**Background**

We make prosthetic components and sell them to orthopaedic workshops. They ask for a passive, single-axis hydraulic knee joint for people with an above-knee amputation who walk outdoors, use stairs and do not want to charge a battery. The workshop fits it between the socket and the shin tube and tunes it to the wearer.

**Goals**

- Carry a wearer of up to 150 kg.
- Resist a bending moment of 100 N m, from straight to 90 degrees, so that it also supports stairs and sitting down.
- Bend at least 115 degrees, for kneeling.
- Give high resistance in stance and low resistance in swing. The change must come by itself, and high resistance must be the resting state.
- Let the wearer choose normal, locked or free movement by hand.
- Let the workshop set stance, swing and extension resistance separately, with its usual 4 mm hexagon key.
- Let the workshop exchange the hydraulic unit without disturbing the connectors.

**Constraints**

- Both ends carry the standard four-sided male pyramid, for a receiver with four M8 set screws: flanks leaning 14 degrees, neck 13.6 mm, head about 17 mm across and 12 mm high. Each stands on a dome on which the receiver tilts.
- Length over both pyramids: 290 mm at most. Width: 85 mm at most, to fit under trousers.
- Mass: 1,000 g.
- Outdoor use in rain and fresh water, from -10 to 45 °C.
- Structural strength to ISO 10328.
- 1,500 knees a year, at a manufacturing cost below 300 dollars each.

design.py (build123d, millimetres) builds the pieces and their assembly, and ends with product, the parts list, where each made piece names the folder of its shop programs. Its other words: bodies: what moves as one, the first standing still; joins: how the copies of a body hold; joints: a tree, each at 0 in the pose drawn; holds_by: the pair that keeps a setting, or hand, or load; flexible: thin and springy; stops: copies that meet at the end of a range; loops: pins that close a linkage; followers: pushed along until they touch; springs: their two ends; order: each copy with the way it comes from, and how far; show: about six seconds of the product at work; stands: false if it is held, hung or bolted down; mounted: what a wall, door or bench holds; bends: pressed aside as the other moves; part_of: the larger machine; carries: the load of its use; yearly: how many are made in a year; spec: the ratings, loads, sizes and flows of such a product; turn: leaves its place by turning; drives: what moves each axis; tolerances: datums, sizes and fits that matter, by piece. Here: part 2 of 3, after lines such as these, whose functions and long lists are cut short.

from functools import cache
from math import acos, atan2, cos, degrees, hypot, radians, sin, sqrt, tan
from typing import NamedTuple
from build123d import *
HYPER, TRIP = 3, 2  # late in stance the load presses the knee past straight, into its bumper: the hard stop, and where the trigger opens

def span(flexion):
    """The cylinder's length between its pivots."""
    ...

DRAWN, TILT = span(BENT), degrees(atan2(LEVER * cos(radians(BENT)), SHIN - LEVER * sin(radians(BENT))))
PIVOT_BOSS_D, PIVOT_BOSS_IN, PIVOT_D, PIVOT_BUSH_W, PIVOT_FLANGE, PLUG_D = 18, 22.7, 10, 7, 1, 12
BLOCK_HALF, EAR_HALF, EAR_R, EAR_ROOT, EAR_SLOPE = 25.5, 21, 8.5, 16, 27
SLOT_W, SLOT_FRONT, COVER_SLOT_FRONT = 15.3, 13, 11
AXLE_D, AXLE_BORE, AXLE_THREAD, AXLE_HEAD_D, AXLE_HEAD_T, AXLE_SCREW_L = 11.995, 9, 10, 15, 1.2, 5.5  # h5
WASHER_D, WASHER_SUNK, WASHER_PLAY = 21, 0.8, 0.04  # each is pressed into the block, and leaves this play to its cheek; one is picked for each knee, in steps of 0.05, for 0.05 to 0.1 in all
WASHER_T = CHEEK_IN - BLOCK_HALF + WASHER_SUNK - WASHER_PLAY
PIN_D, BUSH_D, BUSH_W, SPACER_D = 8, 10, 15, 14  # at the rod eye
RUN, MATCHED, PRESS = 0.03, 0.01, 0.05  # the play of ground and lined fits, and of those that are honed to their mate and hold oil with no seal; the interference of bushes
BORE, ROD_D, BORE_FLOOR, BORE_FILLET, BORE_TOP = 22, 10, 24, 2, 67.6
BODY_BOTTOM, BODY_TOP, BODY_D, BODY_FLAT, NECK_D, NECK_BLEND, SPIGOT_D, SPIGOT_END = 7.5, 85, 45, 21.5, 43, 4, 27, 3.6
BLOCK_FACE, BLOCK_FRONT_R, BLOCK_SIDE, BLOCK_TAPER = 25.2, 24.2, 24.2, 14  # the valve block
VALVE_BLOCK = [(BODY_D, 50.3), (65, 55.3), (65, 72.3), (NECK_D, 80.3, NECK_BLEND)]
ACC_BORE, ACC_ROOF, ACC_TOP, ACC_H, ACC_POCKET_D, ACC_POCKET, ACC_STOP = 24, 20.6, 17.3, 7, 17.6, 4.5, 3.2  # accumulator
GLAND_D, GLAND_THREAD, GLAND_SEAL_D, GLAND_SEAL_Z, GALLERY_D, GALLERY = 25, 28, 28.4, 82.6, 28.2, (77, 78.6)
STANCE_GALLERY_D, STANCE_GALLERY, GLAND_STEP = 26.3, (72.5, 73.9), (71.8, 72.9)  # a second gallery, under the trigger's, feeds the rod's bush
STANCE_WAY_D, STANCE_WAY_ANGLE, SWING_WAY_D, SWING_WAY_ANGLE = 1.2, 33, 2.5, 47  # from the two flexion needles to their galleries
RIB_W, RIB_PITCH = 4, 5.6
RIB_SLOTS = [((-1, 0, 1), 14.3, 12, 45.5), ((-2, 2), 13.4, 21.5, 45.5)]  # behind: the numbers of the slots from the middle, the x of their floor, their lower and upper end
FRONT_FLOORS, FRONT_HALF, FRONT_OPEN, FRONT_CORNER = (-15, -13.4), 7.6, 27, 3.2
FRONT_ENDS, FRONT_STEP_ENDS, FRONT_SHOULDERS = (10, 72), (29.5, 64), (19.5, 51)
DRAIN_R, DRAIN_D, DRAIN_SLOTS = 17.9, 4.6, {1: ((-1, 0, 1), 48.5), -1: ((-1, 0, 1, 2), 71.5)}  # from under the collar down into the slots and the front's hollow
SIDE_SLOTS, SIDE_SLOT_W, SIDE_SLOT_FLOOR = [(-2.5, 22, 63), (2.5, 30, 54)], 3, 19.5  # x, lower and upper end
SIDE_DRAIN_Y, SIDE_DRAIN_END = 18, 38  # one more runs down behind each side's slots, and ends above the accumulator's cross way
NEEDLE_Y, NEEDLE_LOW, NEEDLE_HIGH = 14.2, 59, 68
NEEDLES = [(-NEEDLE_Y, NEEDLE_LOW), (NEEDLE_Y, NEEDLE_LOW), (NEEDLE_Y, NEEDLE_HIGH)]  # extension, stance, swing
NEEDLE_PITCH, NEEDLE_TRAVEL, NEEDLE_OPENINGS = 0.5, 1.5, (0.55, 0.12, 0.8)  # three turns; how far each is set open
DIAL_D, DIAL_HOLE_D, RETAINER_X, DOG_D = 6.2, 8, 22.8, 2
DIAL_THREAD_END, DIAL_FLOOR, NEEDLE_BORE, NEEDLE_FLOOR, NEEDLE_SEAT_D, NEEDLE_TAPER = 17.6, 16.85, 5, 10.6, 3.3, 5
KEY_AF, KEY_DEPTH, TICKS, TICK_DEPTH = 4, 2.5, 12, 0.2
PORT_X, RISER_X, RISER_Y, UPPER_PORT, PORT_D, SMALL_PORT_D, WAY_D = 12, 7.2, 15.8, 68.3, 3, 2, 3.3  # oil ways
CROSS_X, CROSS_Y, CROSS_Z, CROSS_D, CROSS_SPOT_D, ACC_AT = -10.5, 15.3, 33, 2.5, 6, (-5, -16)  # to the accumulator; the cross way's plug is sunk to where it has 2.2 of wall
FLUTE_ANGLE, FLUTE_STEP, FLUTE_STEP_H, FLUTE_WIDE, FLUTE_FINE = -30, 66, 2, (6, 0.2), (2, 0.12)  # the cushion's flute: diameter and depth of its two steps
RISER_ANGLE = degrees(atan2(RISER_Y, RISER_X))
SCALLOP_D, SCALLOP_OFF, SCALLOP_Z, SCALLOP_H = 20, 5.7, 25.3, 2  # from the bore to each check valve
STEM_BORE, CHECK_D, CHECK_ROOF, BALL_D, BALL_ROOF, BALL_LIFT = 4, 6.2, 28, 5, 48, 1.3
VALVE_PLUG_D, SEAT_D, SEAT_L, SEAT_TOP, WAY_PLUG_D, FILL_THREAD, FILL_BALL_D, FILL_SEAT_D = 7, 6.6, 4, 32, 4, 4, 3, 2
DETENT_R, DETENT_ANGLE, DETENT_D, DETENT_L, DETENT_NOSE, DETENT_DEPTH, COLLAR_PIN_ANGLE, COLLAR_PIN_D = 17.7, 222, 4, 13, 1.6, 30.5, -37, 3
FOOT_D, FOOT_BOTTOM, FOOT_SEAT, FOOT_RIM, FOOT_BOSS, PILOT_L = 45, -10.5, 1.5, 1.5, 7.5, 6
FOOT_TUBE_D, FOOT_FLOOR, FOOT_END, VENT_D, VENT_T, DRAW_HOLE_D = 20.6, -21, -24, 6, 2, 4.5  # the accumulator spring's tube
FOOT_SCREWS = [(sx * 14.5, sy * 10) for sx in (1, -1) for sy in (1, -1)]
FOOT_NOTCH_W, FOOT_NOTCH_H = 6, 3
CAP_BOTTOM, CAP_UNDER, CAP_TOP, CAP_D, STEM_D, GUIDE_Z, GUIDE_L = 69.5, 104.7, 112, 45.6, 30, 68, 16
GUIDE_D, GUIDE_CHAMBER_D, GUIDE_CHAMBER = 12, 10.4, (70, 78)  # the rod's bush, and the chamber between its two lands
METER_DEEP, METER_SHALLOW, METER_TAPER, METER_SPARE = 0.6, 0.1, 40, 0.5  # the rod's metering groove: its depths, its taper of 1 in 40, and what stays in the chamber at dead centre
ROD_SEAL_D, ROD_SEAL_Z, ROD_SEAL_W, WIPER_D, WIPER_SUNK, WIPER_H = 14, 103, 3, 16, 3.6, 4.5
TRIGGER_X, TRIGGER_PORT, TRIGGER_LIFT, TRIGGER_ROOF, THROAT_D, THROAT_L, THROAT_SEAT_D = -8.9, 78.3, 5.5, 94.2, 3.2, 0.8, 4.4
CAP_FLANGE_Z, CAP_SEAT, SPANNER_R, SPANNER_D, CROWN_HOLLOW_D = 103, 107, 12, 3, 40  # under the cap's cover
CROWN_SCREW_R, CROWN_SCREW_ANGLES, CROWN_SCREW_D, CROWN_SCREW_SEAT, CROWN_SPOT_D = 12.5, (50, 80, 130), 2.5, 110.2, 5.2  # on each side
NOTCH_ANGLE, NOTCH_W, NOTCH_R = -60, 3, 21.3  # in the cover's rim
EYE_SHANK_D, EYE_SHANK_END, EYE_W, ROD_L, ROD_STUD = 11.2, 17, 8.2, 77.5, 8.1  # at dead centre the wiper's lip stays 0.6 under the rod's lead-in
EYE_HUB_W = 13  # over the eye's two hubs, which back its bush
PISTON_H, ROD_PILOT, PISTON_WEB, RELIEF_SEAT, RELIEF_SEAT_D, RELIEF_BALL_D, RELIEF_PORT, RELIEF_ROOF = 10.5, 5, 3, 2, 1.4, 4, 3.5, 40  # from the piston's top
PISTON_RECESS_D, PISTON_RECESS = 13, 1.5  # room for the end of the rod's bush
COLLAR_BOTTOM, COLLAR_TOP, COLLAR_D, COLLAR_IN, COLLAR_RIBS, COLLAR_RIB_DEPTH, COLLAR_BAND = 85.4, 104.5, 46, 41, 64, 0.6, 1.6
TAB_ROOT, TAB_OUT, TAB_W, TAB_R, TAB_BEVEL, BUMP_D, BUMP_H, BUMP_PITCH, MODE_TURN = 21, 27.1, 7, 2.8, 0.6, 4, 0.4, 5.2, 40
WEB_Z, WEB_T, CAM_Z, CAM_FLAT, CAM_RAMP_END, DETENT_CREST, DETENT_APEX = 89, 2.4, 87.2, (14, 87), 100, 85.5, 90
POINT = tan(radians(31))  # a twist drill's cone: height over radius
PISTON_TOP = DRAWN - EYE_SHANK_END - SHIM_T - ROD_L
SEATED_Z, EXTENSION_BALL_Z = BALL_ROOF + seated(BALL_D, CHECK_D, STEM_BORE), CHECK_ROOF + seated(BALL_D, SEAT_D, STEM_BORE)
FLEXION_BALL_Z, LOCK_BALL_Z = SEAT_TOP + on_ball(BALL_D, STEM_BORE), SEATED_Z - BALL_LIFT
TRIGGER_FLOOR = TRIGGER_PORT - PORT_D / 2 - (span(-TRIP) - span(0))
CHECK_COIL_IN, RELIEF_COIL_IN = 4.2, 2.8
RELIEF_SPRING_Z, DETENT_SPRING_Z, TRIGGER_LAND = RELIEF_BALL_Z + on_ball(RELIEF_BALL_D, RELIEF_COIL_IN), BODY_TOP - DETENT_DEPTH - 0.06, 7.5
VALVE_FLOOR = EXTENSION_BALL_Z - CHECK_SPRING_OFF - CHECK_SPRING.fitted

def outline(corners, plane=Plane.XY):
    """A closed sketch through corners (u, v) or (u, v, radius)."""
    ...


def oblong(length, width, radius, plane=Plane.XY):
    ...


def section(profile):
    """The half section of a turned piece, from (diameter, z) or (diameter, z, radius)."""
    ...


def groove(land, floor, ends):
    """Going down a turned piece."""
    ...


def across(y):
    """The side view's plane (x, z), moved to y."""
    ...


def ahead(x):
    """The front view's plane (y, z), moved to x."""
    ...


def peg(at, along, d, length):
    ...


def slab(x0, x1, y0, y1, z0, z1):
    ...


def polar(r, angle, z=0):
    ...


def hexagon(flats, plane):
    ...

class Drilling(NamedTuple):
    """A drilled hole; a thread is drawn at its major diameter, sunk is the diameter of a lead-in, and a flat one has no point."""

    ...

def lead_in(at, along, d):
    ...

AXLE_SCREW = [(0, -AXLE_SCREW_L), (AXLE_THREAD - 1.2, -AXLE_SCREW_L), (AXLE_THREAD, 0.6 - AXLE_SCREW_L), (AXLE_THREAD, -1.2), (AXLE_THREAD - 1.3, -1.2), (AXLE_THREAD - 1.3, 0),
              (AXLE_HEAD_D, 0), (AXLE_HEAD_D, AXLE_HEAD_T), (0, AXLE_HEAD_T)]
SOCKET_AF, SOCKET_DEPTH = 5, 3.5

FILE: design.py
def socket(top, depth):
    """A 5 mm hexagon socket in a drilled hole."""
    return [Drilling((0, 0, top), (0, 0, -1), SOCKET_AF, depth).tool(), Solid.extrude(hexagon(SOCKET_AF + 0.05, Plane.XY.offset(top)), (0, 0, -SOCKET_DEPTH))]


def make_axle_screw():
    with BuildPart() as screw:
        revolve(section(AXLE_SCREW), Axis.Z)
        add(socket(AXLE_HEAD_T, SOCKET_DEPTH + 0.5), mode=Mode.SUBTRACT)
    return screw.part


def ring(bore, outside, length):
    return [(bore, 0), (outside, 0), (outside, length), (bore, length)]


def make_ring(profile):
    with BuildPart() as piece:
        revolve(section(profile), Axis.Z)
    return piece.part


THRUST_WASHER, EYE_SPACER = ring(12.4, WASHER_D + 0.08, WASHER_T), ring(BUSH_D, SPACER_D, (SLOT_W - EYE_HUB_W) / 2 - 0.1)


def make_thrust_washer():
    return make_ring(THRUST_WASHER)


def make_eye_spacer():  # houses an end of the eye's bush, and centres the eye between the ears
    return make_ring(EYE_SPACER)


PIN_HALF = EAR_HALF - 0.05
EYE_PIN = [(0, -PIN_HALF), (PIN_D - 0.8, -PIN_HALF), (PIN_D - RUN, 0.4 - PIN_HALF), (PIN_D - RUN, PIN_HALF - 0.4), (PIN_D - 0.8, PIN_HALF), (0, PIN_HALF)]
EYE_PIN_TAPS = [Drilling((0, 0, s * PIN_HALF), (0, 0, -s), 4.2, 15, 5, 9.3) for s in (1, -1)]


def make_eye_pin():
    with BuildPart() as pin:
        revolve(section(EYE_PIN), Axis.Z)
        add([hole.tool() for hole in EYE_PIN_TAPS], mode=Mode.SUBTRACT)
    return pin.part


# A stub axle, from its inner end. The ground sleeve is piloted in the cylinder's foot and turns in the frame's bush. A long M5 screw, tightened to 5 N m, clamps it to the pilot's floor.
# In service a hook draws it by the chamfer in its bore.
PIVOT_FLOOR, PIVOT_THREAD, PIVOT_FIT, STUB_L, STUB_BORE, STUB_CHAMFER = BODY_FLAT - PILOT_L, 5, 0.02, 13.7, 5.5, 0.4
STUB_AXLE = [(STUB_BORE, STUB_CHAMFER), (STUB_BORE + 2 * STUB_CHAMFER, 0), (PIVOT_D - 0.6, 0), (PIVOT_D - PIVOT_FIT, 0.3), (PIVOT_D - PIVOT_FIT, STUB_L - 0.3), (PIVOT_D - 0.6, STUB_L), (STUB_BORE, STUB_L)]


def make_stub_axle():
    return make_ring(STUB_AXLE)


# ---------------------------------------------------------------- cylinder
BODY_OUTSIDE = [(SPIGOT_D - 0.6, SPIGOT_END), (SPIGOT_D - 0.05, SPIGOT_END + 0.3), (SPIGOT_D - 0.05, BODY_BOTTOM), (BODY_D - 1, BODY_BOTTOM), (BODY_D, BODY_BOTTOM + 0.5),
                *VALVE_BLOCK, (NECK_D, BODY_TOP - 0.3), (NECK_D - 0.6, BODY_TOP)]
GLAND_SEAT = [(GLAND_SEAL_D + 0.5, BODY_TOP), (GLAND_SEAL_D, BODY_TOP - 0.5), (GLAND_SEAL_D, GLAND_SEAL_Z)]
GLAND_BORE = [(GLAND_THREAD - 1.1, GALLERY[0]), (STANCE_GALLERY_D, GALLERY[0] - 0.6), (STANCE_GALLERY_D, GLAND_STEP[1]), (GLAND_D, GLAND_STEP[0]), (GLAND_D, BORE_TOP), (BORE + 0.8, BORE_TOP)]
BODY_BORE = [*GLAND_SEAT, (GLAND_THREAD, GLAND_SEAL_Z), (GLAND_THREAD, GALLERY[1]), (GALLERY_D, GALLERY[1]), (GALLERY_D, GALLERY[0]), *GLAND_BORE, (BORE, BORE_TOP - 0.7), (BORE, BORE_FLOOR, BORE_FILLET), (0, BORE_FLOOR)]
BODY_WELL = [(0, ACC_ROOF), (ACC_BORE, ACC_ROOF), (ACC_BORE, SPIGOT_END + 0.9), (ACC_BORE + 0.7, SPIGOT_END)]
FLAT_START = BLOCK_FACE - 4 / tan(radians(BLOCK_TAPER))  # where the block's sides begin to close in


def flat_y(x):
    return BLOCK_SIDE - (x - FLAT_START) * tan(radians(BLOCK_TAPER))


def valve_block_plan(z):
    corners = [(0, BLOCK_SIDE), (FLAT_START, BLOCK_SIDE), (BLOCK_FACE, flat_y(BLOCK_FACE)), (BLOCK_FACE, -flat_y(BLOCK_FACE)), (FLAT_START, -BLOCK_SIDE), (0, -BLOCK_SIDE)]
    edges = [Edge.make_line(a, b) for a, b in zip(corners, corners[1:])] + [Edge.make_three_point_arc(corners[-1], (-BLOCK_FRONT_R, 0), corners[0])]
    return Plane.XY.offset(z) * Face(Wire(edges))


def toward(start, end, d, before=0.0, past=0.0):
    way = (Vector(end) - Vector(start)).normalized()
    return Drilling(Vector(start) - way * before, way, d, (Vector(end) - Vector(start)).length + before + past)


def from_below(at, d, roof, **more):
    return Drilling((*at, BODY_BOTTOM), UP, d, roof - BODY_BOTTOM, **more)


UP, DOWN = (0, 0, 1), (0, 0, -1)
FILL_DEPTH = 7
FLUTE_WIDE_AT, FLUTE_FINE_AT = (polar(BORE / 2 + depth - d / 2, FLUTE_ANGLE, FLUTE_STEP - FLUTE_STEP_H) for d, depth in (FLUTE_WIDE, FLUTE_FINE))
LOCK_AT, BYPASS_AT, EXTENSION_AT = (RISER_X, RISER_Y), (-RISER_X, RISER_Y), (RISER_X, -RISER_Y)
SEAT_TOPS = {LOCK_AT: SEAT_TOP, BYPASS_AT: SEAT_TOP + BALL_LIFT}
# Oil ways
# Flexion: scallop, flexion check, lock ball, then stance needle, lower gallery, rod bush and metering groove, or swing needle, upper gallery and trigger; or scallop, bypass check and bypass ball.
# Extension: port, extension needle, riser, extension check, scallop. The piston's guide ring shuts that port in the last 4.4 degrees. The flute's wide step, 0.34 mm2, then cushions the shin,
# and its fine step, 0.08 mm2, stops a swing of 400 degrees a second at straight. Past straight it delays the trigger: 45 N m must last 0.05 to 0.12 s, which a heel strike does not.
# The accumulator hangs on that riser, so that it takes no braking pressure; a notch in the extension needle's seat keeps the way to it open at any setting.
PLUGGED_WAYS = {
    "extension port": toward((14.5, -flat_y(14.5), NEEDLE_LOW + 0.8), (PORT_X, -NEEDLE_Y, NEEDLE_LOW + 2.5), SMALL_PORT_D, 0.4, 11),
    "bypass outlet": toward(polar(BLOCK_FRONT_R, 180 - RISER_ANGLE, UPPER_PORT), polar(GLAND_D / 2 - 1, 180 - RISER_ANGLE, UPPER_PORT), WAY_D),
    "accumulator way": from_below(ACC_AT, CROSS_D, CROSS_Z + 1),
    "accumulator inlet": toward((CROSS_X, -CROSS_Y, CROSS_Z), (RISER_X, -CROSS_Y, CROSS_Z), CROSS_D),
}
WAY_PLUG_SUNK = {name: 0.8 if name == "extension port" else 0.1 for name in PLUGGED_WAYS}
FILL_WAYS = [  # oil goes in at one, and air leaves at the other; a screw presses a ball onto the seat in each
    Drilling((12.9, -flat_y(12.9), UPPER_PORT), polar(1, 90 + BLOCK_TAPER), FILL_SEAT_D, 16.2),
    toward(polar(BLOCK_FRONT_R, 240, UPPER_PORT), polar(GLAND_D / 2 - 0.6, 240, UPPER_PORT), FILL_SEAT_D),
]
VALVE_BORES = [from_below(at, VALVE_PLUG_D, VALVE_FLOOR + 0.1, reamed=True, sunk=VALVE_PLUG_D + 0.6) for at in (LOCK_AT, BYPASS_AT, EXTENSION_AT)]
WAYS = [  # in the order of drilling
    *[hole._replace(d=WAY_PLUG_D, depth=WAY_PLUG_D + WAY_PLUG_SUNK[name]) for name, hole in PLUGGED_WAYS.items()], *PLUGGED_WAYS.values(),
    *[hole._replace(d=WAY_D, depth=FILL_DEPTH, tap=FILL_THREAD, tap_depth=FILL_DEPTH - 1.1) for hole in FILL_WAYS], *FILL_WAYS,
    *[from_below(at, SEAT_D, top, reamed=True) for at, top in SEAT_TOPS.items()], *[from_below(at, CHECK_D, BALL_ROOF) for at in SEAT_TOPS],
    from_below(EXTENSION_AT, SEAT_D, CHECK_ROOF), Drilling((*EXTENSION_AT, CHECK_ROOF), UP, STEM_BORE, NEEDLE_LOW + 0.5 - CHECK_ROOF),
    *[Drilling((*at, BODY_TOP), DOWN, STEM_BORE, BODY_TOP - BALL_ROOF + 0.5, reamed=True, sunk=STEM_BORE + 0.6) for at in SEAT_TOPS],
    Drilling((NEEDLE_FLOOR + 1, -NEEDLE_Y - NEEDLE_SEAT_D / 2, NEEDLE_LOW), (-1, 0, 0), 1.5, 4),  # the notch
    # these three start in an inside corner, which keeps the drill from skidding, and need no plug
    toward(polar(STANCE_GALLERY_D / 2, STANCE_WAY_ANGLE, STANCE_GALLERY[0]), (PORT_X + 0.5, NEEDLE_Y, NEEDLE_LOW), STANCE_WAY_D, 2.2, -2),
    toward(polar(GALLERY_D / 2, SWING_WAY_ANGLE, GALLERY[1]), (PORT_X, NEEDLE_Y, NEEDLE_HIGH + 1.5), SWING_WAY_D, 5),
    toward(polar(ACC_BORE / 2, degrees(atan2(ACC_AT[1], ACC_AT[0])), ACC_ROOF - 0.8), (*ACC_AT, BORE_FLOOR - 0.6), SMALL_PORT_D, 4),
]
SCALLOPS = [polar(SCALLOP_OFF, angle, SCALLOP_Z) for angle in (RISER_ANGLE, 180 - RISER_ANGLE, -RISER_ANGLE)]
NEEDLE_CHAMBERS = [Drilling((DIAL_FLOOR, y, z), (-1, 0, 0), NEEDLE_BORE, DIAL_FLOOR - NEEDLE_FLOOR, reamed=True, sunk=NEEDLE_BORE + 0.6) for y, z in NEEDLES]
NEEDLE_SEATS = [Drilling((NEEDLE_FLOOR, y, z), (-1, 0, 0), NEEDLE_SEAT_D, NEEDLE_FLOOR - RISER_X + 0.5, reamed=True) for y, z in NEEDLES]
RETAINER_HOLES = [Drilling((RETAINER_X, y / NEEDLE_Y * (flat_y(RETAINER_X) + 0.6), z), (0, -y / NEEDLE_Y, 0), 2.5, 7, 3, 5.6) for y, z in NEEDLES]
DETENT_HOLE = Drilling(polar(DETENT_R, DETENT_ANGLE, BODY_TOP), DOWN, DETENT_D + 0.1, DETENT_DEPTH)
COLLAR_PIN_HOLE = Drilling(polar(DETENT_R, COLLAR_PIN_ANGLE, BODY_TOP), DOWN, COLLAR_PIN_D - 0.02, 6, reamed=True)
DRAINS = [[Drilling((way * sqrt(DRAIN_R**2 - (k * RIB_PITCH) ** 2), k * RIB_PITCH, BODY_TOP), DOWN, DRAIN_D, BODY_TOP - end) for k in numbers] for way, (numbers, end) in DRAIN_SLOTS.items()]
SIDE_DRAINS = [Drilling((x, side * SIDE_DRAIN_Y, BODY_TOP), DOWN, DRAIN_D, BODY_TOP - SIDE_DRAIN_END) for x, side in ((SIDE_SLOTS[0][0], -1), (0, 1))]
FOOT_TAPS = [Drilling((x, y, BODY_BOTTOM), UP, 2.5, 9, 3, 7) for x, y in FOOT_SCREWS]


def front_steps():
    """The floors of the hollow in the barrel's front; both run out at the sides."""
    half, out, r, (low, high) = FRONT_HALF, FRONT_OPEN, FRONT_CORNER, FRONT_SHOULDERS
    tongue = [(-half, low), (-half, FRONT_ENDS[0], r), (half, FRONT_ENDS[0], r), (half, low)]
    steps = zip(FRONT_FLOORS, (low, FRONT_STEP_ENDS[0]), (FRONT_ENDS[1], FRONT_STEP_ENDS[1]), (tongue, []))
    return [outline([(-out, start), *more, (out, start), (out, end), (-half, end, r), (-half, high), (-out, high)], ahead(x)) for x, start, end, more in steps]


def make_cylinder_body():
    with BuildPart() as body:
        revolve(section(BODY_OUTSIDE + BODY_BORE + BODY_WELL), Axis.Z)
        extrude(valve_block_plan(0), 90, dir=UP, mode=Mode.INTERSECT)
        for numbers, floor, low, high in RIB_SLOTS:  # the slots between the ribs
            for k in numbers:
                slot = oblong(RIB_W, high - low + RIB_W, RIB_W / 2, Plane((floor, k * RIB_PITCH, (low + high) / 2), x_dir=(0, 1, 0), z_dir=(1, 0, 0)))
                extrude(slot, 15, dir=(1, 0, 0), mode=Mode.SUBTRACT)
        for step in front_steps():
            extrude(step, 15, dir=(-1, 0, 0), mode=Mode.SUBTRACT)
        for way in (1, -1):
            add(slab(-10, 10, way * BODY_FLAT, way * 30, 0, VALVE_BLOCK[0][1]), mode=Mode.SUBTRACT)
            for x, low, high in SIDE_SLOTS:
                slot = oblong(SIDE_SLOT_W, high - low + SIDE_SLOT_W, SIDE_SLOT_W / 2, Plane((x, way * SIDE_SLOT_FLOOR, (low + high) / 2), x_dir=(1, 0, 0), z_dir=(0, 1, 0)))
                extrude(slot, 8, dir=(0, way, 0), mode=Mode.SUBTRACT)
        for y, z in NEEDLES:  # M8 x 0.5
            add([peg((DIAL_THREAD_END, y, z), (1, 0, 0), DIAL_HOLE_D, 9), peg((DIAL_FLOOR, y, z), (1, 0, 0), DIAL_HOLE_D - NEEDLE_PITCH, 2)], mode=Mode.SUBTRACT)
        add(peg(PLUGGED_WAYS["accumulator inlet"].at, (-1, 0, 0), CROSS_SPOT_D, 12), mode=Mode.SUBTRACT)
        add([peg(FLUTE_WIDE_AT, UP, FLUTE_WIDE[0], FLUTE_STEP_H), peg(FLUTE_FINE_AT, UP, FLUTE_FINE[0], 5)], mode=Mode.SUBTRACT)
        for at in SCALLOPS:
            add(peg(at, UP, SCALLOP_D, SCALLOP_H), mode=Mode.SUBTRACT)
        for hole in [*VALVE_BORES, *WAYS, *NEEDLE_CHAMBERS, *NEEDLE_SEATS, *RETAINER_HOLES, DETENT_HOLE, COLLAR_PIN_HOLE, *DRAINS[0], *DRAINS[1], *SIDE_DRAINS, *FOOT_TAPS]:
            add(hole.tool(), mode=Mode.SUBTRACT)
    return body.part


FOOT_OUTSIDE = [(FOOT_TUBE_D - 2, FOOT_END), (FOOT_TUBE_D, FOOT_END + 1), (FOOT_TUBE_D, FOOT_BOTTOM), (FOOT_D - 1.4, FOOT_BOTTOM), (FOOT_D, FOOT_BOTTOM + 0.7), (FOOT_D, BODY_BOTTOM - 0.3), (FOOT_D - 0.6, BODY_BOTTOM)]
FOOT_INSIDE = [(SPIGOT_D + 0.6, BODY_BOTTOM), (SPIGOT_D, BODY_BOTTOM - 0.3), (SPIGOT_D, ACC_STOP), (ACC_POCKET_D, ACC_STOP), (ACC_POCKET_D, FOOT_FLOOR),
               (DRAW_HOLE_D, FOOT_FLOOR), (DRAW_HOLE_D, FOOT_END + VENT_T), (VENT_D, FOOT_END + VENT_T), (VENT_D, FOOT_END)]
FOOT_NOTCHES = [degrees(atan2(y, x)) for x, y in FOOT_SCREWS]

@cache
def foot_pocket():
    """One of the two hollows in the underside, between the pivots' bosses"""
    with BuildSketch(Plane.XY.offset(FOOT_SEAT)) as pocket:
        Circle(FOOT_D / 2 - FOOT_RIM)
        Circle(FOOT_TUBE_D / 2 + 0.2, mode=Mode.SUBTRACT)
        with Locations((-FOOT_BOSS - 20, 0)):
            Rectangle(40, 60, mode=Mode.INTERSECT)
        fillet(pocket.vertices(), 3.1)
    return pocket.sketch.face()


def make_cylinder_foot():
    pockets = [foot_pocket().rotate(Axis.Z, angle) for angle in (0, 180)]
    with BuildPart() as foot:
        revolve(section(FOOT_OUTSIDE + FOOT_INSIDE), Axis.Z)
        add(peg((0, -30, 0), (0, 1, 0), PIVOT_THREAD, 60), mode=Mode.SUBTRACT)  # M5 from each side
        for side in (1, -1):
            add([slab(-10, 10, side * BODY_FLAT, side * 30, -20, 20), peg((0, side * PIVOT_FLOOR, 0), (0, side, 0), PIVOT_D, 9)], mode=Mode.SUBTRACT)
            add(lead_in((0, side * BODY_FLAT, 0), (0, -side, 0), PIVOT_D), mode=Mode.SUBTRACT)
        for pocket in pockets:
            extrude(pocket, FOOT_SEAT - FOOT_BOTTOM, dir=DOWN, mode=Mode.SUBTRACT)
        for (x, y), angle in zip(FOOT_SCREWS, FOOT_NOTCHES):  # a notch in the rim beside each screw
            add([peg((x, y, 0), UP, 3.4, 10), slab(hypot(x, y), 30, -FOOT_NOTCH_W / 2, FOOT_NOTCH_W / 2, -20, FOOT_BOTTOM + FOOT_NOTCH_H).rotate(Axis.Z, angle)], mode=Mode.SUBTRACT)
    return foot.part


STANCE_SEAL, GALLERY_SEAL, CAP_GROOVE_DEPTH, CAP_PLAY = (70.3, 71.6), (74.7, 76), 0.75, 0.05  # a groove under each gallery, for an O-ring of 1 mm cord
CAP_GALLERY_D, CAP_GALLERY = 23.8, (TRIGGER_PORT - PORT_D / 2, GALLERY[1] - 0.2)  # the floor of both galleries, and the ends of the trigger's
CAP_NECK_D, CAP_NECK_Z, CAP_BOSS_D, CAP_BOSS_Z = 14, TRIGGER_ROOF + 2.5, 17.5, ROD_SEAL_Z - 2  # the neck inside the collar, and the boss under the rod's seal
CAP_WAIST_D, CAP_WAISTS = 24.5, [(BODY_TOP + 1.5, WEB_Z), (WEB_Z + WEB_T, CAP_NECK_Z)]  # each side of the collar's journal
LOWER_LAND_D, UPPER_LAND_D = (d - CAP_PLAY for d in (GLAND_D, STANCE_GALLERY_D))
STANCE_SEAL_D, GALLERY_SEAL_D = (d - 2 * CAP_GROOVE_DEPTH for d in (GLAND_D, STANCE_GALLERY_D))
CAP_SEAL_D, CAP_THREAD_START = GLAND_SEAL_D - 2.5, [(UPPER_LAND_D, CAP_GALLERY[1]), (GLAND_THREAD, CAP_GALLERY[1] + 0.5)]
CAP_SPIGOT = [(GLAND_D - 0.6, CAP_BOTTOM), (LOWER_LAND_D, CAP_BOTTOM + 0.3), *groove(LOWER_LAND_D, STANCE_SEAL_D, STANCE_SEAL)[::-1],
              *groove(LOWER_LAND_D, CAP_GALLERY_D, STANCE_GALLERY)[:0:-1], (UPPER_LAND_D, STANCE_GALLERY[1]), *groove(UPPER_LAND_D, GALLERY_SEAL_D, GALLERY_SEAL)[::-1],
              *groove(UPPER_LAND_D, CAP_GALLERY_D, CAP_GALLERY)[:0:-1], *CAP_THREAD_START, (GLAND_THREAD, GLAND_SEAL_Z),
              (CAP_SEAL_D, GLAND_SEAL_Z), (CAP_SEAL_D, BODY_TOP), (STEM_D, BODY_TOP), *groove(STEM_D, CAP_WAIST_D, CAP_WAISTS[0])[::-1],
              *groove(STEM_D, CAP_WAIST_D, CAP_WAISTS[1])[:0:-1], (CAP_NECK_D, CAP_NECK_Z), (CAP_NECK_D, CAP_BOSS_Z), (CAP_BOSS_D, CAP_BOSS_Z), (CAP_BOSS_D, CAP_FLANGE_Z), (STEM_D, CAP_FLANGE_Z)]
WIPER_FLOOR, CROWN_PILOT_D = CAP_TOP - WIPER_SUNK, WIPER_D - 0.05
CAP_HEAD = [(STEM_D, CAP_SEAT - 0.3), (STEM_D - 0.6, CAP_SEAT), (CROWN_PILOT_D, CAP_SEAT), (CROWN_PILOT_D, WIPER_FLOOR - 0.3), (CROWN_PILOT_D - 0.6, WIPER_FLOOR)]  # it centres the cover
ROD_HOLE_D, ROD_GROOVE = ROD_D + 0.15, (ROD_SEAL_Z, ROD_SEAL_Z + ROD_SEAL_W + 0.3)
GUIDE_SEAT = [(ROD_HOLE_D, GUIDE_Z + GUIDE_L), (GUIDE_D, GUIDE_Z + GUIDE_L), (GUIDE_D, CAP_BOTTOM + 0.3), (GUIDE_D + 0.4, CAP_BOTTOM)]
LEAK_GROOVE_D, LEAK_GROOVE = 15, (TRIGGER_ROOF - 2, TRIGGER_ROOF)  # it opens into the top of the trigger's bore, and so keeps the stance pressure off the rod's seal
CAP_BORE = [(ROD_HOLE_D, WIPER_FLOOR), *groove(ROD_HOLE_D, ROD_SEAL_D, ROD_GROOVE), *groove(ROD_HOLE_D, LEAK_GROOVE_D, LEAK_GROOVE), *GUIDE_SEAT]
STANCE_FEED = Drilling((CAP_GALLERY_D / 2, 0, sum(STANCE_GALLERY) / 2), (-1, 0, 0), STANCE_WAY_D, (CAP_GALLERY_D - ROD_D) / 2)  # through cap and bush together, after pressing
THROAT_H = TRIGGER_FLOOR - CAP_BOTTOM
# The sensing way gives the plunger's top the upper chamber's pressure. It starts on a spot face that lies square to it
SENSING_D, SENSING_SPOT_D, SENSING_SPOT_DEPTH = 1.8, 3, 0.8
SENSING_WAY = toward(polar(0.4 - TRIGGER_X, 235, CAP_BOTTOM), (TRIGGER_X, 0, TRIGGER_ROOF - 1.5), SENSING_D, -SENSING_SPOT_DEPTH)
TRIGGER_WAYS = [  # the trigger goes in from below, so that its bore needs no plug
    Drilling((-GLAND_THREAD / 2, 0, TRIGGER_PORT), (1, 0, 0), PORT_D, GLAND_THREAD / 2 + TRIGGER_X),
    SENSING_WAY,
    Drilling((TRIGGER_X, 0, CAP_BOTTOM), UP, THROAT_SEAT_D, THROAT_H, reamed=True),
    Drilling((TRIGGER_X, 0, CAP_BOTTOM), UP, STEM_BORE, TRIGGER_ROOF - CAP_BOTTOM, reamed=True),
]
CROWN_SCREWS = [polar(CROWN_SCREW_R, side * angle, CROWN_SCREW_SEAT) for side in (1, -1) for angle in CROWN_SCREW_ANGLES]
CROWN_TAPS = [Drilling((at.X, at.Y, CAP_SEAT), DOWN, 2.05, 6, CROWN_SCREW_D, 5.2) for at in CROWN_SCREWS]
SPANNER_HOLES = [Drilling((way * SPANNER_R, 0, CAP_SEAT), DOWN, SPANNER_D, 4.5) for way in (1, -1)]  # for a pin spanner


def make_top_cap():
    with BuildPart() as cap:
        revolve(section(CAP_SPIGOT + CAP_HEAD + CAP_BORE), Axis.Z)
        add(peg(SENSING_WAY.at, -SENSING_WAY.along, SENSING_SPOT_D, 3), mode=Mode.SUBTRACT)
        for hole in (*TRIGGER_WAYS, STANCE_FEED, *CROWN_TAPS, *SPANNER_HOLES):
            add(hole.tool(), mode=Mode.SUBTRACT)
    return cap.part


# The bush guides the rod, and the stance oil leaves its chamber only by the rod's groove. Its bore is sized last: it is honed to its rod after pressing, as the trigger's bore is to its plunger.
GUIDE_BORE, GUIDE_TOP = ROD_D - RUN + MATCHED, GUIDE_Z + GUIDE_L
GUIDE_OUTSIDE = [(GUIDE_D + PRESS, GUIDE_Z), (GUIDE_D + PRESS, GUIDE_TOP - 0.6), (GUIDE_D - 0.6, GUIDE_TOP)]
GUIDE_INSIDE = [(GUIDE_BORE, GUIDE_TOP), *groove(GUIDE_BORE, GUIDE_CHAMBER_D, GUIDE_CHAMBER), (GUIDE_BORE, GUIDE_Z + 0.3), (GUIDE_BORE + 0.6, GUIDE_Z)]


def make_rod_bush():
    with BuildPart() as bush:
        revolve(section(GUIDE_OUTSIDE + GUIDE_INSIDE), Axis.Z)
        add(STANCE_FEED.tool(), mode=Mode.SUBTRACT)
    return bush.part


CROWN = [(CAP_D, CAP_UNDER), (CAP_D, 106), (CAP_D - 1.2, 106), (CAP_D - 1.2, 107.3), (41, 108.9, 4), (31, 111, 20), (18, CAP_TOP)]
CROWN_INSIDE = [(WIPER_D + 0.6, CAP_TOP), (WIPER_D, CAP_TOP - 0.3), (WIPER_D, CAP_SEAT + 0.3), (WIPER_D + 0.6, CAP_SEAT), (CROWN_HOLLOW_D, CAP_SEAT), (CROWN_HOLLOW_D, CAP_UNDER)]


def make_cap_cover():  # carries the wiper, and holds the mode collar down
    with BuildPart() as cover:
        revolve(section(CROWN + CROWN_INSIDE), Axis.Z)
        for angle in (NOTCH_ANGLE, NOTCH_ANGLE + 180):
            extrude(oblong(6 + NOTCH_W, NOTCH_W, NOTCH_W / 2, Plane(polar(NOTCH_R + 3 + NOTCH_W / 2, angle, CAP_UNDER - 1), x_dir=polar(1, angle))), 8, dir=UP, mode=Mode.SUBTRACT)
        for at in CROWN_SCREWS:
            add([peg(at, UP, CROWN_SPOT_D, 3), peg(at, DOWN, CROWN_SCREW_D + 0.4, 4)], mode=Mode.SUBTRACT)
    return cover.part


# The rod, from the piston's top. Its hollow end holds the relief valve, which opens from the lower chamber to the upper.
ROD_TOP = [(ROD_D - RUN, ROD_L - 1), (ROD_D - 0.8, ROD_L), (4.7, ROD_L), (4.7, ROD_L + 1.5), (6, ROD_L + 1.5), (6, ROD_L + ROD_STUD - 0.7), (4.6, ROD_L + ROD_STUD)]
ROD = [(0, -ROD_PILOT), (ROD_D - 0.6, -ROD_PILOT), (ROD_D - RUN, 0.3 - ROD_PILOT), *ROD_TOP, (0, ROD_L + ROD_STUD)]
ROD_HOLLOW = Drilling((0, 0, -ROD_PILOT), UP, 5, RELIEF_ROOF + ROD_PILOT, 6, ROD_PILOT + RELIEF_SEAT + 1.6)
RELIEF_OUTLET = Drilling((-ROD_D / 2, 0, RELIEF_PORT), (1, 0, 0), 2, ROD_D)
# A 90 degree vee groove, in series with the stance needle, runs under the bush's lower land. It grows shallower as the lever shortens, so that the knee keeps its yielding torque on stairs and in sitting down.
# It crosses the relief's outlet, which the land therefore never shuts, and ends short of the rod's seal
METER_END = GUIDE_CHAMBER[0] - (PISTON_TOP + span(90) - DRAWN) + METER_SPARE
METER_START = METER_END - (METER_DEEP - METER_SHALLOW) * METER_TAPER
METER_ROOT = [Vector((ROD_D - RUN) / 2 - depth, 0, z) for depth, z in ((METER_DEEP, -PISTON_RECESS), (METER_DEEP, METER_START), (METER_SHALLOW, METER_END))]


def make_piston_rod():
    with BuildPart() as rod:
        revolve(section(ROD), Axis.Z)
        add([ROD_HOLLOW.tool(), RELIEF_OUTLET.tool()], mode=Mode.SUBTRACT)
        loft([outline([(0, 0), (1, -1), (1, 1)], Plane(at)) for at in METER_ROOT], ruled=True, mode=Mode.SUBTRACT)
        add(Solid.make_cone(0, 1, 1, Plane(METER_ROOT[0] + Vector(0.01, 0, 0), z_dir=(1, 0, 0))), mode=Mode.SUBTRACT)  # the cutter's round end
    return rod.part


EYE_BLANK = [(0, -EYE_SHANK_END), (EYE_SHANK_D - 0.6, -EYE_SHANK_END), (EYE_SHANK_D, 0.3 - EYE_SHANK_END), (EYE_SHANK_D, -11), (19.4, -5), (19.4, 9), (0, 9)]
EYE_R, EYE_TAP = 8.2, Drilling((0, 0, -EYE_SHANK_END), UP, 5, 10.7, 6, 9.1, flat=True)


def eye_outline(y):
    """The ring, and the neck that runs into the shank."""
    neck = Vector(EYE_SHANK_D / 2 + 0.4, -11)
    touch = polar(EYE_R, degrees(atan2(neck.Y, neck.X) + acos(EYE_R / neck.length)))
    corners = [Vector(-touch.X, touch.Y), Vector(-neck.X, neck.Y), (-neck.X, -20), (neck.X, -20), neck, touch]
    return across(y) * Face(Wire([Edge.make_line(a, b) for a, b in zip(corners, corners[1:])] + [Edge.make_three_point_arc(touch, (0, EYE_R), corners[0])]))


EYE_FLAT_END = -9


def make_rod_eye():
    with BuildPart() as eye:
        revolve(section(EYE_BLANK), Axis.Z)
        extrude(eye_outline(0), 10, both=True, mode=Mode.INTERSECT)
        add([slab(-10, 10, side * EYE_W / 2, side * 10, EYE_FLAT_END, 10) for side in (1, -1)], mode=Mode.SUBTRACT)
        add(peg((0, -EYE_HUB_W / 2, 0), (0, 1, 0), SPACER_D, EYE_HUB_W))
        add([peg((0, -10, 0), (0, 1, 0), BUSH_D, 20), EYE_TAP.tool()], mode=Mode.SUBTRACT)
        add([lead_in((0, side * EYE_HUB_W / 2, 0), (0, -side, 0), BUSH_D) for side in (1, -1)], mode=Mode.SUBTRACT)
    return eye.part


# The guide ring is above the seal, so that it alone passes over the extension port; the oil behind it spreads it, and its stepped joint stays shut.
PISTON_D, GUIDE_GROOVE_D, GUIDE_GROOVE, SEAL_GROOVE_D, SEAL_GROOVE = BORE - 0.15, BORE - 3.1, (-5, -1), BORE - 4.9, (-9.2, -7)
PISTON_UNDER, PISTON_HEAD_D, PISTON_HEAD_H = -ROD_PILOT - PISTON_WEB, 10, 4
PISTON_PILOT = [(6.2, -ROD_PILOT), (ROD_D, -ROD_PILOT), (ROD_D, -PISTON_RECESS - 0.3), (ROD_D + 0.6, -PISTON_RECESS), (PISTON_RECESS_D, -PISTON_RECESS), (PISTON_RECESS_D, 0)]
PISTON = [*PISTON_PILOT, (PISTON_D - 0.6, 0), (PISTON_D, -0.3), *groove(PISTON_D, GUIDE_GROOVE_D, GUIDE_GROOVE), *groove(PISTON_D, SEAL_GROOVE_D, SEAL_GROOVE),
          (PISTON_D, 0.5 - PISTON_H), (PISTON_D - 1, -PISTON_H), (PISTON_HEAD_D + 0.5, -PISTON_H), (PISTON_HEAD_D + 0.5, PISTON_UNDER), (6.2, PISTON_UNDER)]


def make_piston():
    with BuildPart() as piston:
        revolve(section(PISTON), Axis.Z)
    return piston.part


# From its head's underside. It clamps the piston to the rod, and its drilled tip is the relief valve's seat; a key here and a spanner on the eye tighten both ends of the rod, to 6 N m.
PISTON_SCREW_L, PISTON_KEY_DEPTH = RELIEF_SEAT - PISTON_UNDER, 2.2
PISTON_SCREW = [(RELIEF_SEAT_D, PISTON_SCREW_L), (4.6, PISTON_SCREW_L), (6, PISTON_SCREW_L - 0.7), (6, 0), (PISTON_HEAD_D, 0), (PISTON_HEAD_D, -PISTON_HEAD_H),
                (KEY_AF, -PISTON_HEAD_H), (KEY_AF, PISTON_KEY_DEPTH + 0.3 - PISTON_HEAD_H), (SMALL_PORT_D, PISTON_KEY_DEPTH + 0.3 - PISTON_HEAD_H),
                (SMALL_PORT_D, PISTON_SCREW_L / 2), (RELIEF_SEAT_D, PISTON_SCREW_L / 2 + (SMALL_PORT_D - RELIEF_SEAT_D) / 2 * POINT)]


def make_piston_screw():
    with BuildPart() as screw:
        revolve(section(PISTON_SCREW), Axis.Z)
        extrude(hexagon(KEY_AF + 0.05, Plane.XY.offset(-PISTON_HEAD_H)), PISTON_KEY_DEPTH, dir=UP, mode=Mode.SUBTRACT)
    return screw.part


# For filling, an M4 draw screw through the vent's hole holds the piston at its working depth, against the spring; it comes out when both fill screws are shut.
# That leaves 1.2 ml for cold and seepage, and 1 ml for oil at 85 C.
# The acetal piston needs its play when it is warm. A back-up ring on the O-ring's dry side closes that gap.
ACC_D, ACC_GROOVE_D, ACC_GROOVE, BACK_UP_T, ACC_BOSS_D, ACC_BOSS_END = ACC_BORE - 0.15, ACC_BORE - 2.5, (-5.4, -2.4), 1, 9, -9.5
ACC_PISTON = [(0, 0), (ACC_D - 2.4, 0), (ACC_D, -1.2), *groove(ACC_D, ACC_GROOVE_D, ACC_GROOVE), (ACC_D, 0.3 - ACC_H), (ACC_D - 0.6, -ACC_H), (ACC_POCKET_D, -ACC_H),
              (ACC_POCKET_D, ACC_POCKET - ACC_H), (ACC_BOSS_D, ACC_POCKET - ACC_H), (ACC_BOSS_D, ACC_BOSS_END), (0, ACC_BOSS_END)]
DRAW_TAP = Drilling((0, 0, ACC_BOSS_END), UP, 3.3, 6.8, 4, 5.5)


def make_accumulator_piston():
    with BuildPart() as piston:
        revolve(section(ACC_PISTON), Axis.Z)
        add(DRAW_TAP.tool(), mode=Mode.SUBTRACT)
    return piston.part


LAND_D, SMALL_GROOVE_DEPTH, SMALL_GROOVE_W = STEM_BORE - RUN, 0.85, 1.3


def small_groove(bore, z):
    """For an O-ring of 1 mm cord."""
    return groove(bore - RUN, bore - 2 * SMALL_GROOVE_DEPTH, (z - SMALL_GROOVE_W / 2, z + SMALL_GROOVE_W / 2))


# The needle, from its dial down. Its slim taper meters stance in the first turn, and its blunt tip then opens wide for swing.
# Its seat is reamed, and its thread runs on 0.4 past shut, so that it also shuts a seat that is 0.07 too wide.
# Fully open, the dial is flush and the thread's shoulder meets the dog of a fixed retaining screw; the O-ring is then still inside its bore, and its drag holds any setting.
NEEDLE_SHUT = BLOCK_FACE - NEEDLE_TRAVEL
NEEDLE_SEAT = NEEDLE_FLOOR - (NEEDLE_BORE - NEEDLE_SEAT_D) / 2 * POINT - NEEDLE_SHUT
DIAL_H, NEEDLE_THREAD_END, NEEDLE_SEAL, NEEDLE_LAND, NEEDLE_BLUNT = BLOCK_FACE - RETAINER_X + DOG_D / 2, -5.7, -9.5, -10.7, 0.6


def taper(rise):
    return NEEDLE_SEAT_D + 2 * rise * tan(radians(NEEDLE_TAPER)), NEEDLE_SEAT + rise


NEEDLE_THREAD = [(DIAL_HOLE_D, -DIAL_H), (DIAL_HOLE_D, NEEDLE_THREAD_END + 0.3), (DIAL_HOLE_D - 0.6, NEEDLE_THREAD_END), (NEEDLE_BORE - RUN, NEEDLE_THREAD_END)]
NEEDLE_CONE = [(NEEDLE_BORE - RUN, NEEDLE_LAND), (taper(0.8)[0], NEEDLE_LAND), taper(0.8), taper(-0.45), (taper(-0.45)[0] - 2 * NEEDLE_BLUNT, taper(-0.45)[1] - NEEDLE_BLUNT)]
NEEDLE = [(0, 0), (DIAL_D, 0), (DIAL_D, -DIAL_H), *NEEDLE_THREAD, *small_groove(NEEDLE_BORE, NEEDLE_SEAL), *NEEDLE_CONE, (0, NEEDLE_CONE[-1][1])]


def make_needle():
    with BuildPart() as needle:
        revolve(section(NEEDLE), Axis.Z)
        add(peg((0, 0, 0), DOWN, KEY_AF, KEY_DEPTH), mode=Mode.SUBTRACT)
        extrude(hexagon(KEY_AF + 0.05, Plane.XY), KEY_DEPTH - 0.3, dir=DOWN, mode=Mode.SUBTRACT)
        vee = outline([(0, -TICK_DEPTH), (1, 1 - TICK_DEPTH), (-1, 1 - TICK_DEPTH)], Plane.YZ)
        for k in range(TICKS):
            add(Solid.extrude(vee, (DIAL_D, 0, 0)).rotate(Axis.Z, 30 + 360 * k / TICKS), mode=Mode.SUBTRACT)
    return needle.part


# A valve pin, from its nose down. The collar's cam presses it down, and it holds a ball off its seat; let up, it stands 0.5 clear of the seated ball.
PIN_SEAL, PIN_LAND, PIN_STEP, PIN_TIP = -10.2, -15.2, -32, LOCK_BALL_Z + BALL_D / 2 - CAM_Z
VALVE_PIN = [(0, 0), (2.4, 0), (3.2, -0.15), (LAND_D, -0.6), *small_groove(STEM_BORE, PIN_SEAL), (LAND_D, PIN_LAND), (2.2, PIN_LAND), (2.2, PIN_STEP + 0.3), (1.6, PIN_STEP), (1.6, PIN_TIP), (0, PIN_TIP)]


def make_valve_pin():
    with BuildPart() as pin:
        revolve(section(VALVE_PIN), Axis.Z)
    return pin.part


# A check seat, from its face down. A forked punch presses it up to a shoulder. The cushion's pressure pushes it back, so its blade reaches down to the valve plug; the oil enters on both sides of it.
# A vee notch in its edge lets out the pressure that is shut in between its ball and the one above, so that a finger can turn the collar after any load.
BLADE_D, BLADE_T, BLADE_FOOT, BLADE_GAP, BLEED_DEPTH = 6.4, 2, 1.5, 0.3, 0.1
SEAT_RING = [(STEM_BORE, 0), (SEAT_D - 0.4, 0), (SEAT_D + 0.03, -0.2), (SEAT_D + 0.03, -SEAT_L)]


def blade_end(at):
    return round(BODY_BOTTOM + VALVE_PLUG_TOP + BLADE_GAP - SEAT_TOPS[at], 1)


def make_seat(end):
    with BuildPart() as seat:
        revolve(section([*SEAT_RING, (BLADE_D, -SEAT_L), (BLADE_D, end), (0, end), (0, end + BLADE_FOOT), (STEM_BORE, end + BLADE_FOOT)]), Axis.Z)
        add([slab(-SEAT_D, SEAT_D, side * BLADE_T / 2, side * SEAT_D, end, -SEAT_L) for side in (1, -1)], mode=Mode.SUBTRACT)
        extrude(outline([(0, -BLEED_DEPTH), (1, 1 - BLEED_DEPTH), (-1, 1 - BLEED_DEPTH)], Plane.YZ), SEAT_D, dir=(1, 0, 0), mode=Mode.SUBTRACT)
    return seat.part


def make_check_seat():
    return make_seat(blade_end(LOCK_AT))


def make_bypass_seat():
    return make_seat(blade_end(BYPASS_AT))


# A valve plug, from the body's underside, where the foot backs it. Its stem guides the extension check's spring and limits that ball's lift.
CHECK_LIFT, VALVE_PLUG_L, VALVE_PLUG_GROOVE = 2, VALVE_FLOOR - BODY_BOTTOM, (3, 5)
VALVE_PLUG_TOP, VALVE_STEM_D = EXTENSION_BALL_Z - BALL_D / 2 - CHECK_LIFT - BODY_BOTTOM, CHECK_COIL_IN - 0.4
VALVE_PLUG = [(0, VALVE_PLUG_TOP), (VALVE_STEM_D, VALVE_PLUG_TOP), (VALVE_STEM_D, VALVE_PLUG_L), (VALVE_PLUG_D - 0.6, VALVE_PLUG_L), (VALVE_PLUG_D - RUN, VALVE_PLUG_L - 0.8),
              *groove(VALVE_PLUG_D - RUN, VALVE_PLUG_D - 2.4, VALVE_PLUG_GROOVE), (VALVE_PLUG_D - RUN, 0), (0, 0)]


def make_valve_plug():
    with BuildPart() as plug:
        revolve(section(VALVE_PLUG), Axis.Z)
    return plug.part


# The trigger, from its land's lower edge. The piston meets its tip when the knee is straight, and opens the port only when a lasting load presses the bumper by 1.4.
# Its collar enters the throat just as the port opens. From then on the flow through the collar's notch builds 1.1 bar under the land at about 8 degrees a second of bending, which lifts it
# further and holds it up. When the knee bends more slowly, the spring shuts it through that notch in 0.03 s, even at -10 C.
# At rest the collar hangs clear below the throat, so that no leak past the land can lift it. Its tail stops on the bore's end.
TRIGGER_TIP, TAIL_D, TRIGGER_COLLAR_D = PISTON_TOP + span(0) - DRAWN - TRIGGER_FLOOR, 2.6, THROAT_D - 0.06
TRIGGER_TAIL = TRIGGER_ROOF + (STEM_BORE - TAIL_D) / 2 * POINT - TRIGGER_LIFT - TRIGGER_FLOOR
TRIGGER_COLLAR, TRIGGER_LAND_D = span(0) - span(-TRIP) - THROAT_L, STEM_BORE - MATCHED
TRIGGER_NOTCH_R = TRIGGER_COLLAR_D / 2 - 0.35  # the bottom of a 90 degree vee
TRIGGER = [(0, TRIGGER_TAIL), (TAIL_D, TRIGGER_TAIL), (TAIL_D, TRIGGER_LAND), (TRIGGER_LAND_D, TRIGGER_LAND), *groove(TRIGGER_LAND_D, 1.8, (TRIGGER_COLLAR, 0))[:3],
           (TRIGGER_COLLAR_D, TRIGGER_COLLAR), (TRIGGER_COLLAR_D, TRIGGER_COLLAR - THROAT_L), (1.6, TRIGGER_COLLAR - THROAT_L - 1), (1.6, TRIGGER_TIP), (0, TRIGGER_TIP)]
THROAT_MOUTH = THROAT_D + 0.4
THROAT = [(THROAT_MOUTH, 0), (THROAT_SEAT_D + 0.03, 0), (THROAT_SEAT_D + 0.03, THROAT_H - 0.2), (THROAT_SEAT_D - 0.2, THROAT_H), (THROAT_D, THROAT_H), (THROAT_D, THROAT_H - THROAT_L),
          (THROAT_MOUTH, THROAT_H - THROAT_L - 0.2 * POINT)]


def make_trigger_plunger():
    with BuildPart() as plunger:
        revolve(section(TRIGGER), Axis.Z)
        extrude(outline([(TRIGGER_NOTCH_R, 0), (TRIGGER_NOTCH_R + 1, -1), (TRIGGER_NOTCH_R + 1, 1)], Plane.XY.offset(TRIGGER_COLLAR + 0.2)), 3, dir=DOWN, mode=Mode.SUBTRACT)
    return plunger.part


def make_trigger_throat():
    return make_ring(THROAT)


DETENT_PIN = [(0, 0), (DETENT_D, 0, DETENT_NOSE), (DETENT_D, -DETENT_L), (0, -DETENT_L)]


def make_detent_pin():
    with BuildPart() as pin:
        revolve(section(DETENT_PIN), Axis.Z)
    return pin.part


COLLAR_BORE, TRACK_IN, TRACK_OUT, COLLAR_HUB_TOP = STEM_D + 0.3, 15.6, COLLAR_IN / 2 + 0.6, CAP_SEAT - 0.05  # the detent holds it up, and it can sink 0.4
COLLAR_PARTING = COLLAR_TOP - COLLAR_BAND


def collar_section(z, shrink):
    corners = []
    for k in range(COLLAR_RIBS):
        for share, depth in ((0.2, COLLAR_RIB_DEPTH), (0.38, 0), (0.62, 0), (0.8, COLLAR_RIB_DEPTH)):
            corners.append(tuple(polar(COLLAR_D / 2 - shrink - depth, (k + share) * 360 / COLLAR_RIBS))[:2])
    return outline(corners, Plane.XY.offset(z))


def track(stations, inner=TRACK_IN, outer=TRACK_OUT, top=DETENT_APEX + 0.6):
    """A rib under the collar's web, from (angle, z of its face)."""
    faces = [outline([(inner, z), (outer, z), (outer, top), (inner - 0.1, top)], Plane.XZ).rotate(Axis.Z, angle) for angle, z in stations]
    return Solid.make_loft([face.outer_wire() for face in faces], ruled=True)


def detent_face(turn):
    """Three notches, with slopes that meet in crests: there is no flat on which the collar could stay between two modes."""
    off = abs((turn + MODE_TURN / 2) % MODE_TURN - MODE_TURN / 2)
    return DETENT_APEX - (DETENT_APEX - DETENT_CREST) * off / (MODE_TURN / 2)


def tab_side(y, inset):
    return outline([(TAB_ROOT, COLLAR_BOTTOM + inset), (TAB_OUT - inset, COLLAR_BOTTOM + inset, TAB_R - inset), (TAB_OUT - inset, COLLAR_TOP - inset, TAB_R - inset), (TAB_ROOT, COLLAR_TOP - inset)], across(y))


def tab_core():
    return Solid.make_loft([oblong(2.3 - less, 3.4 - less, 0.6, Plane((COLLAR_D / 2, 0, z))).outer_wire() for z, less in ((COLLAR_BOTTOM - 1, 0), (COLLAR_TOP - 2.5, 0.4))])


def make_mode_collar():
    with BuildPart() as collar:
        loft([collar_section(COLLAR_BOTTOM, 0.25), collar_section(COLLAR_PARTING, 0)], ruled=True)
        add(peg((0, 0, COLLAR_PARTING), UP, COLLAR_D + 0.1, COLLAR_BAND))
        with BuildPart(mode=Mode.PRIVATE) as tab:  # for the thumb, with a bevelled rim and three bumps
            flank, past = TAB_W / 2 - 0.4 - TAB_BEVEL, TAB_W / 2 + 0.1
            loft([tab_side(-past, past - flank), tab_side(-flank, 0), tab_side(flank, 0), tab_side(past, past - flank)], ruled=True)
            add([peg((TAB_OUT + BUMP_H - BUMP_D / 2, -flank, (COLLAR_BOTTOM + COLLAR_TOP) / 2 + k * BUMP_PITCH), (0, 1, 0), BUMP_D, 2 * flank) for k in (-1, 0, 1)])
            plan = [(TAB_ROOT, -TAB_W / 2), (TAB_OUT + 1, 0.4 - TAB_W / 2), (TAB_OUT + 1, TAB_W / 2 - 0.4), (TAB_ROOT, TAB_W / 2)]
            extrude(outline(plan, Plane.XY.offset(80)), 30, dir=UP, mode=Mode.INTERSECT)
        add(tab.part)
        add(tab_core(), mode=Mode.SUBTRACT)
        # inside: a web, and a hub that bears on the cap's cover right above the pins
        revolve(section([(0, 80), (COLLAR_IN + 0.2, 80), (COLLAR_IN, WEB_Z), (COLLAR_BORE, WEB_Z), (COLLAR_BORE, WEB_Z + WEB_T), (COLLAR_IN, WEB_Z + WEB_T), (COLLAR_IN + 0.5, 106), (0, 106)]), Axis.Z, mode=Mode.SUBTRACT)
        revolve(section([(COLLAR_BORE, WEB_Z + WEB_T), (COLLAR_BORE + 3.8, WEB_Z + WEB_T), (COLLAR_BORE + 3.4, COLLAR_HUB_TOP), (COLLAR_BORE + 0.4, COLLAR_HUB_TOP)]), Axis.Z)
        # The cam is one step. In the middle it holds the lock pin down; turned right, the bypass pin too; turned left, neither.
        # Its ramp lies where each pin's push helps the detent. Both tracks and the hub are greased.
        start, end = CAM_FLAT
        add(track([*[(start + (end - start) * k / 6, CAM_Z) for k in range(7)], ((end + CAM_RAMP_END) / 2, (CAM_Z + WEB_Z) / 2), (CAM_RAMP_END, WEB_Z)]))
        steps = [k * MODE_TURN / 8 for k in range(-10, 11)]
        add(track([(DETENT_ANGLE + turn, WEB_Z - 1) for turn in steps[1:-1]], DETENT_R - 1.7, DETENT_R + 1.9, DETENT_APEX + 0.2), mode=Mode.SUBTRACT)
        add(track([(DETENT_ANGLE + turn, detent_face(turn)) for turn in steps]))
        for way in (1, -1):  # two ribs that meet the stop pin
            rib = slab(TRACK_IN, TRACK_OUT, way * COLLAR_PIN_D / 2, way * (COLLAR_PIN_D / 2 + 2.5), DETENT_CREST, WEB_Z + 1)
            add(rib.rotate(Axis.Z, COLLAR_PIN_ANGLE + way * MODE_TURN))
    return collar.part


def make_spring(coil):
    with BuildPart() as spring:
        with BuildSketch():
            Circle(coil.outer / 2)
            Circle(coil.outer / 2 - coil.wire, mode=Mode.SUBTRACT)
        extrude(amount=coil.fitted)
    return spring.part

# ---------------------------------------------------------------- bought parts
def shank(d, length):
    tip = min(0.12 * d, 0.6)
    return [(d, tip - length), (d - 2 * tip, -length), (0, -length)]


def make_screw(profile, key, top, socket):
    with BuildPart() as screw:
        revolve(section([(0, top), *profile]), Axis.Z)
        extrude(hexagon(key, Plane.XY.offset(top)), socket, dir=DOWN, mode=Mode.SUBTRACT)
    return screw.part


def make_set_screw(d, length):
    return make_screw([(d, 0), *shank(d, length)], d / 2, 0, 0.39 * length)


def make_cap_screw(d, length):
    return make_screw([(5, d), (5.5, d - 0.3), (5.5, 0), (d, 0), *shank(d, length)], 2.5, d, 1.65)


def make_countersunk_screw(d, length, key):
    return make_screw([(2.24 * d, 0), (d, -0.62 * d), *shank(d, length)], key, 0, 0.44 * d)


def make_button_screw(d, length, key):
    with BuildPart() as screw:
        with BuildSketch(Plane.XZ):
            with BuildLine():
                Polyline((0.95 * d, 0.08 * d), (0.95 * d, 0), (d / 2, 0), *[(u / 2, z) for u, z in shank(d, length)], (0, 0.55 * d), (0.38 * d, 0.55 * d))
                RadiusArc((0.38 * d, 0.55 * d), (0.95 * d, 0.08 * d), 1.1 * d)
            make_face()
        revolve(axis=Axis.Z)
        extrude(hexagon(key, Plane.XY.offset(0.55 * d)), 0.33 * d, dir=DOWN, mode=Mode.SUBTRACT)
    return screw.part


def make_tapping_screw(length):
    with BuildPart() as screw:
        revolve(section([(0, 2.4), (3.6, 2.4), (5.5, 1.4), (5.5, 0), (2.9, 0), (2.9, 2.3 - length), (0.6, -length), (0, -length)]), Axis.Z)
        with Locations((0, 0, 2.4)):
            Box(3, 0.7, 2.6, mode=Mode.SUBTRACT)
            Box(0.7, 3, 2.6, mode=Mode.SUBTRACT)
    return screw.part


def make_dowel(d, length):
    with BuildPart() as dowel:
        Cylinder(d / 2, length, align=(Align.CENTER, Align.CENTER, Align.MIN))
        chamfer(dowel.edges().filter_by(GeomType.CIRCLE), d / 10)
    return dowel.part


def make_sleeve(bore, outside, length, flange=0):
    """A drawn cup or a wrapped bush, at its free size."""
    foot = [(flange, 0), (flange, PIVOT_FLANGE), (outside, PIVOT_FLANGE)] if flange else [(outside - 0.6, 0), (outside, 0.3)]
    return make_ring([(bore, 0.25), (bore + 0.5, 0), *foot, (outside, length - 0.3), (outside - 0.6, length), (bore + 0.5, length), (bore, length - 0.25)])


def make_dog_screw():
    return make_screw([(3, 0), (3, -2), (DOG_D, -2), (DOG_D, -3), (0, -3)], 1.5, 0, 1.2)


def make_hollow_screw(d, length):
    return make_screw([(d, 0), *shank(d, length)], KEY_AF, 0, length)


def make_expander_plug():
    """As set: its ball has spread the sleeve into the hole."""
    return make_ring([(0, -0.3), (1.4, -0.4), (2.8, -0.9), (2.8, 0), (WAY_PLUG_D + 0.1, 0), (WAY_PLUG_D + 0.1, 0.3 - WAY_PLUG_D), (WAY_PLUG_D - 0.5, -WAY_PLUG_D), (0, -WAY_PLUG_D)])


def make_lip_seal():
    return make_ring([(ROD_D + 0.05, ROD_SEAL_W), (ROD_SEAL_D - 0.05, ROD_SEAL_W), (ROD_SEAL_D + 0.3, 0), (ROD_SEAL_D - 1.1, 0), (ROD_D + 2, 1.6), (ROD_D + 1.1, 0), (ROD_D - 0.35, 0)])


def make_wiper():
    return make_ring([(WIPER_D + 0.1, 0), (WIPER_D + 0.1, 3), (WIPER_D - 2, 3), (ROD_D + 1.6, WIPER_H), (ROD_D - 0.35, WIPER_H), (ROD_D + 0.6, 2.5), (ROD_D + 0.6, 0)])


def make_guide_ring():
    with BuildPart() as band:
        revolve(section(ring(GUIDE_GROOVE_D, BORE - RUN, 3.9)), Axis.Z)
        add([slab(-BORE, 0, -2, -1.5, -1, 2), slab(-BORE, 0, -2, 2, 1.95, 2), slab(-BORE, 0, 1.5, 2, 1.95, 5)], mode=Mode.SUBTRACT)
    return band.part


def make_back_up_ring():  # slit on a slant
    with BuildPart() as band:
        revolve(section(ring(ACC_GROOVE_D, ACC_BORE - RUN, BACK_UP_T)), Axis.Z)
        add(slab(-BORE, 0, -3, 3, -0.03, 0.03).rotate(Axis.X, 30), mode=Mode.SUBTRACT)
    return band.part
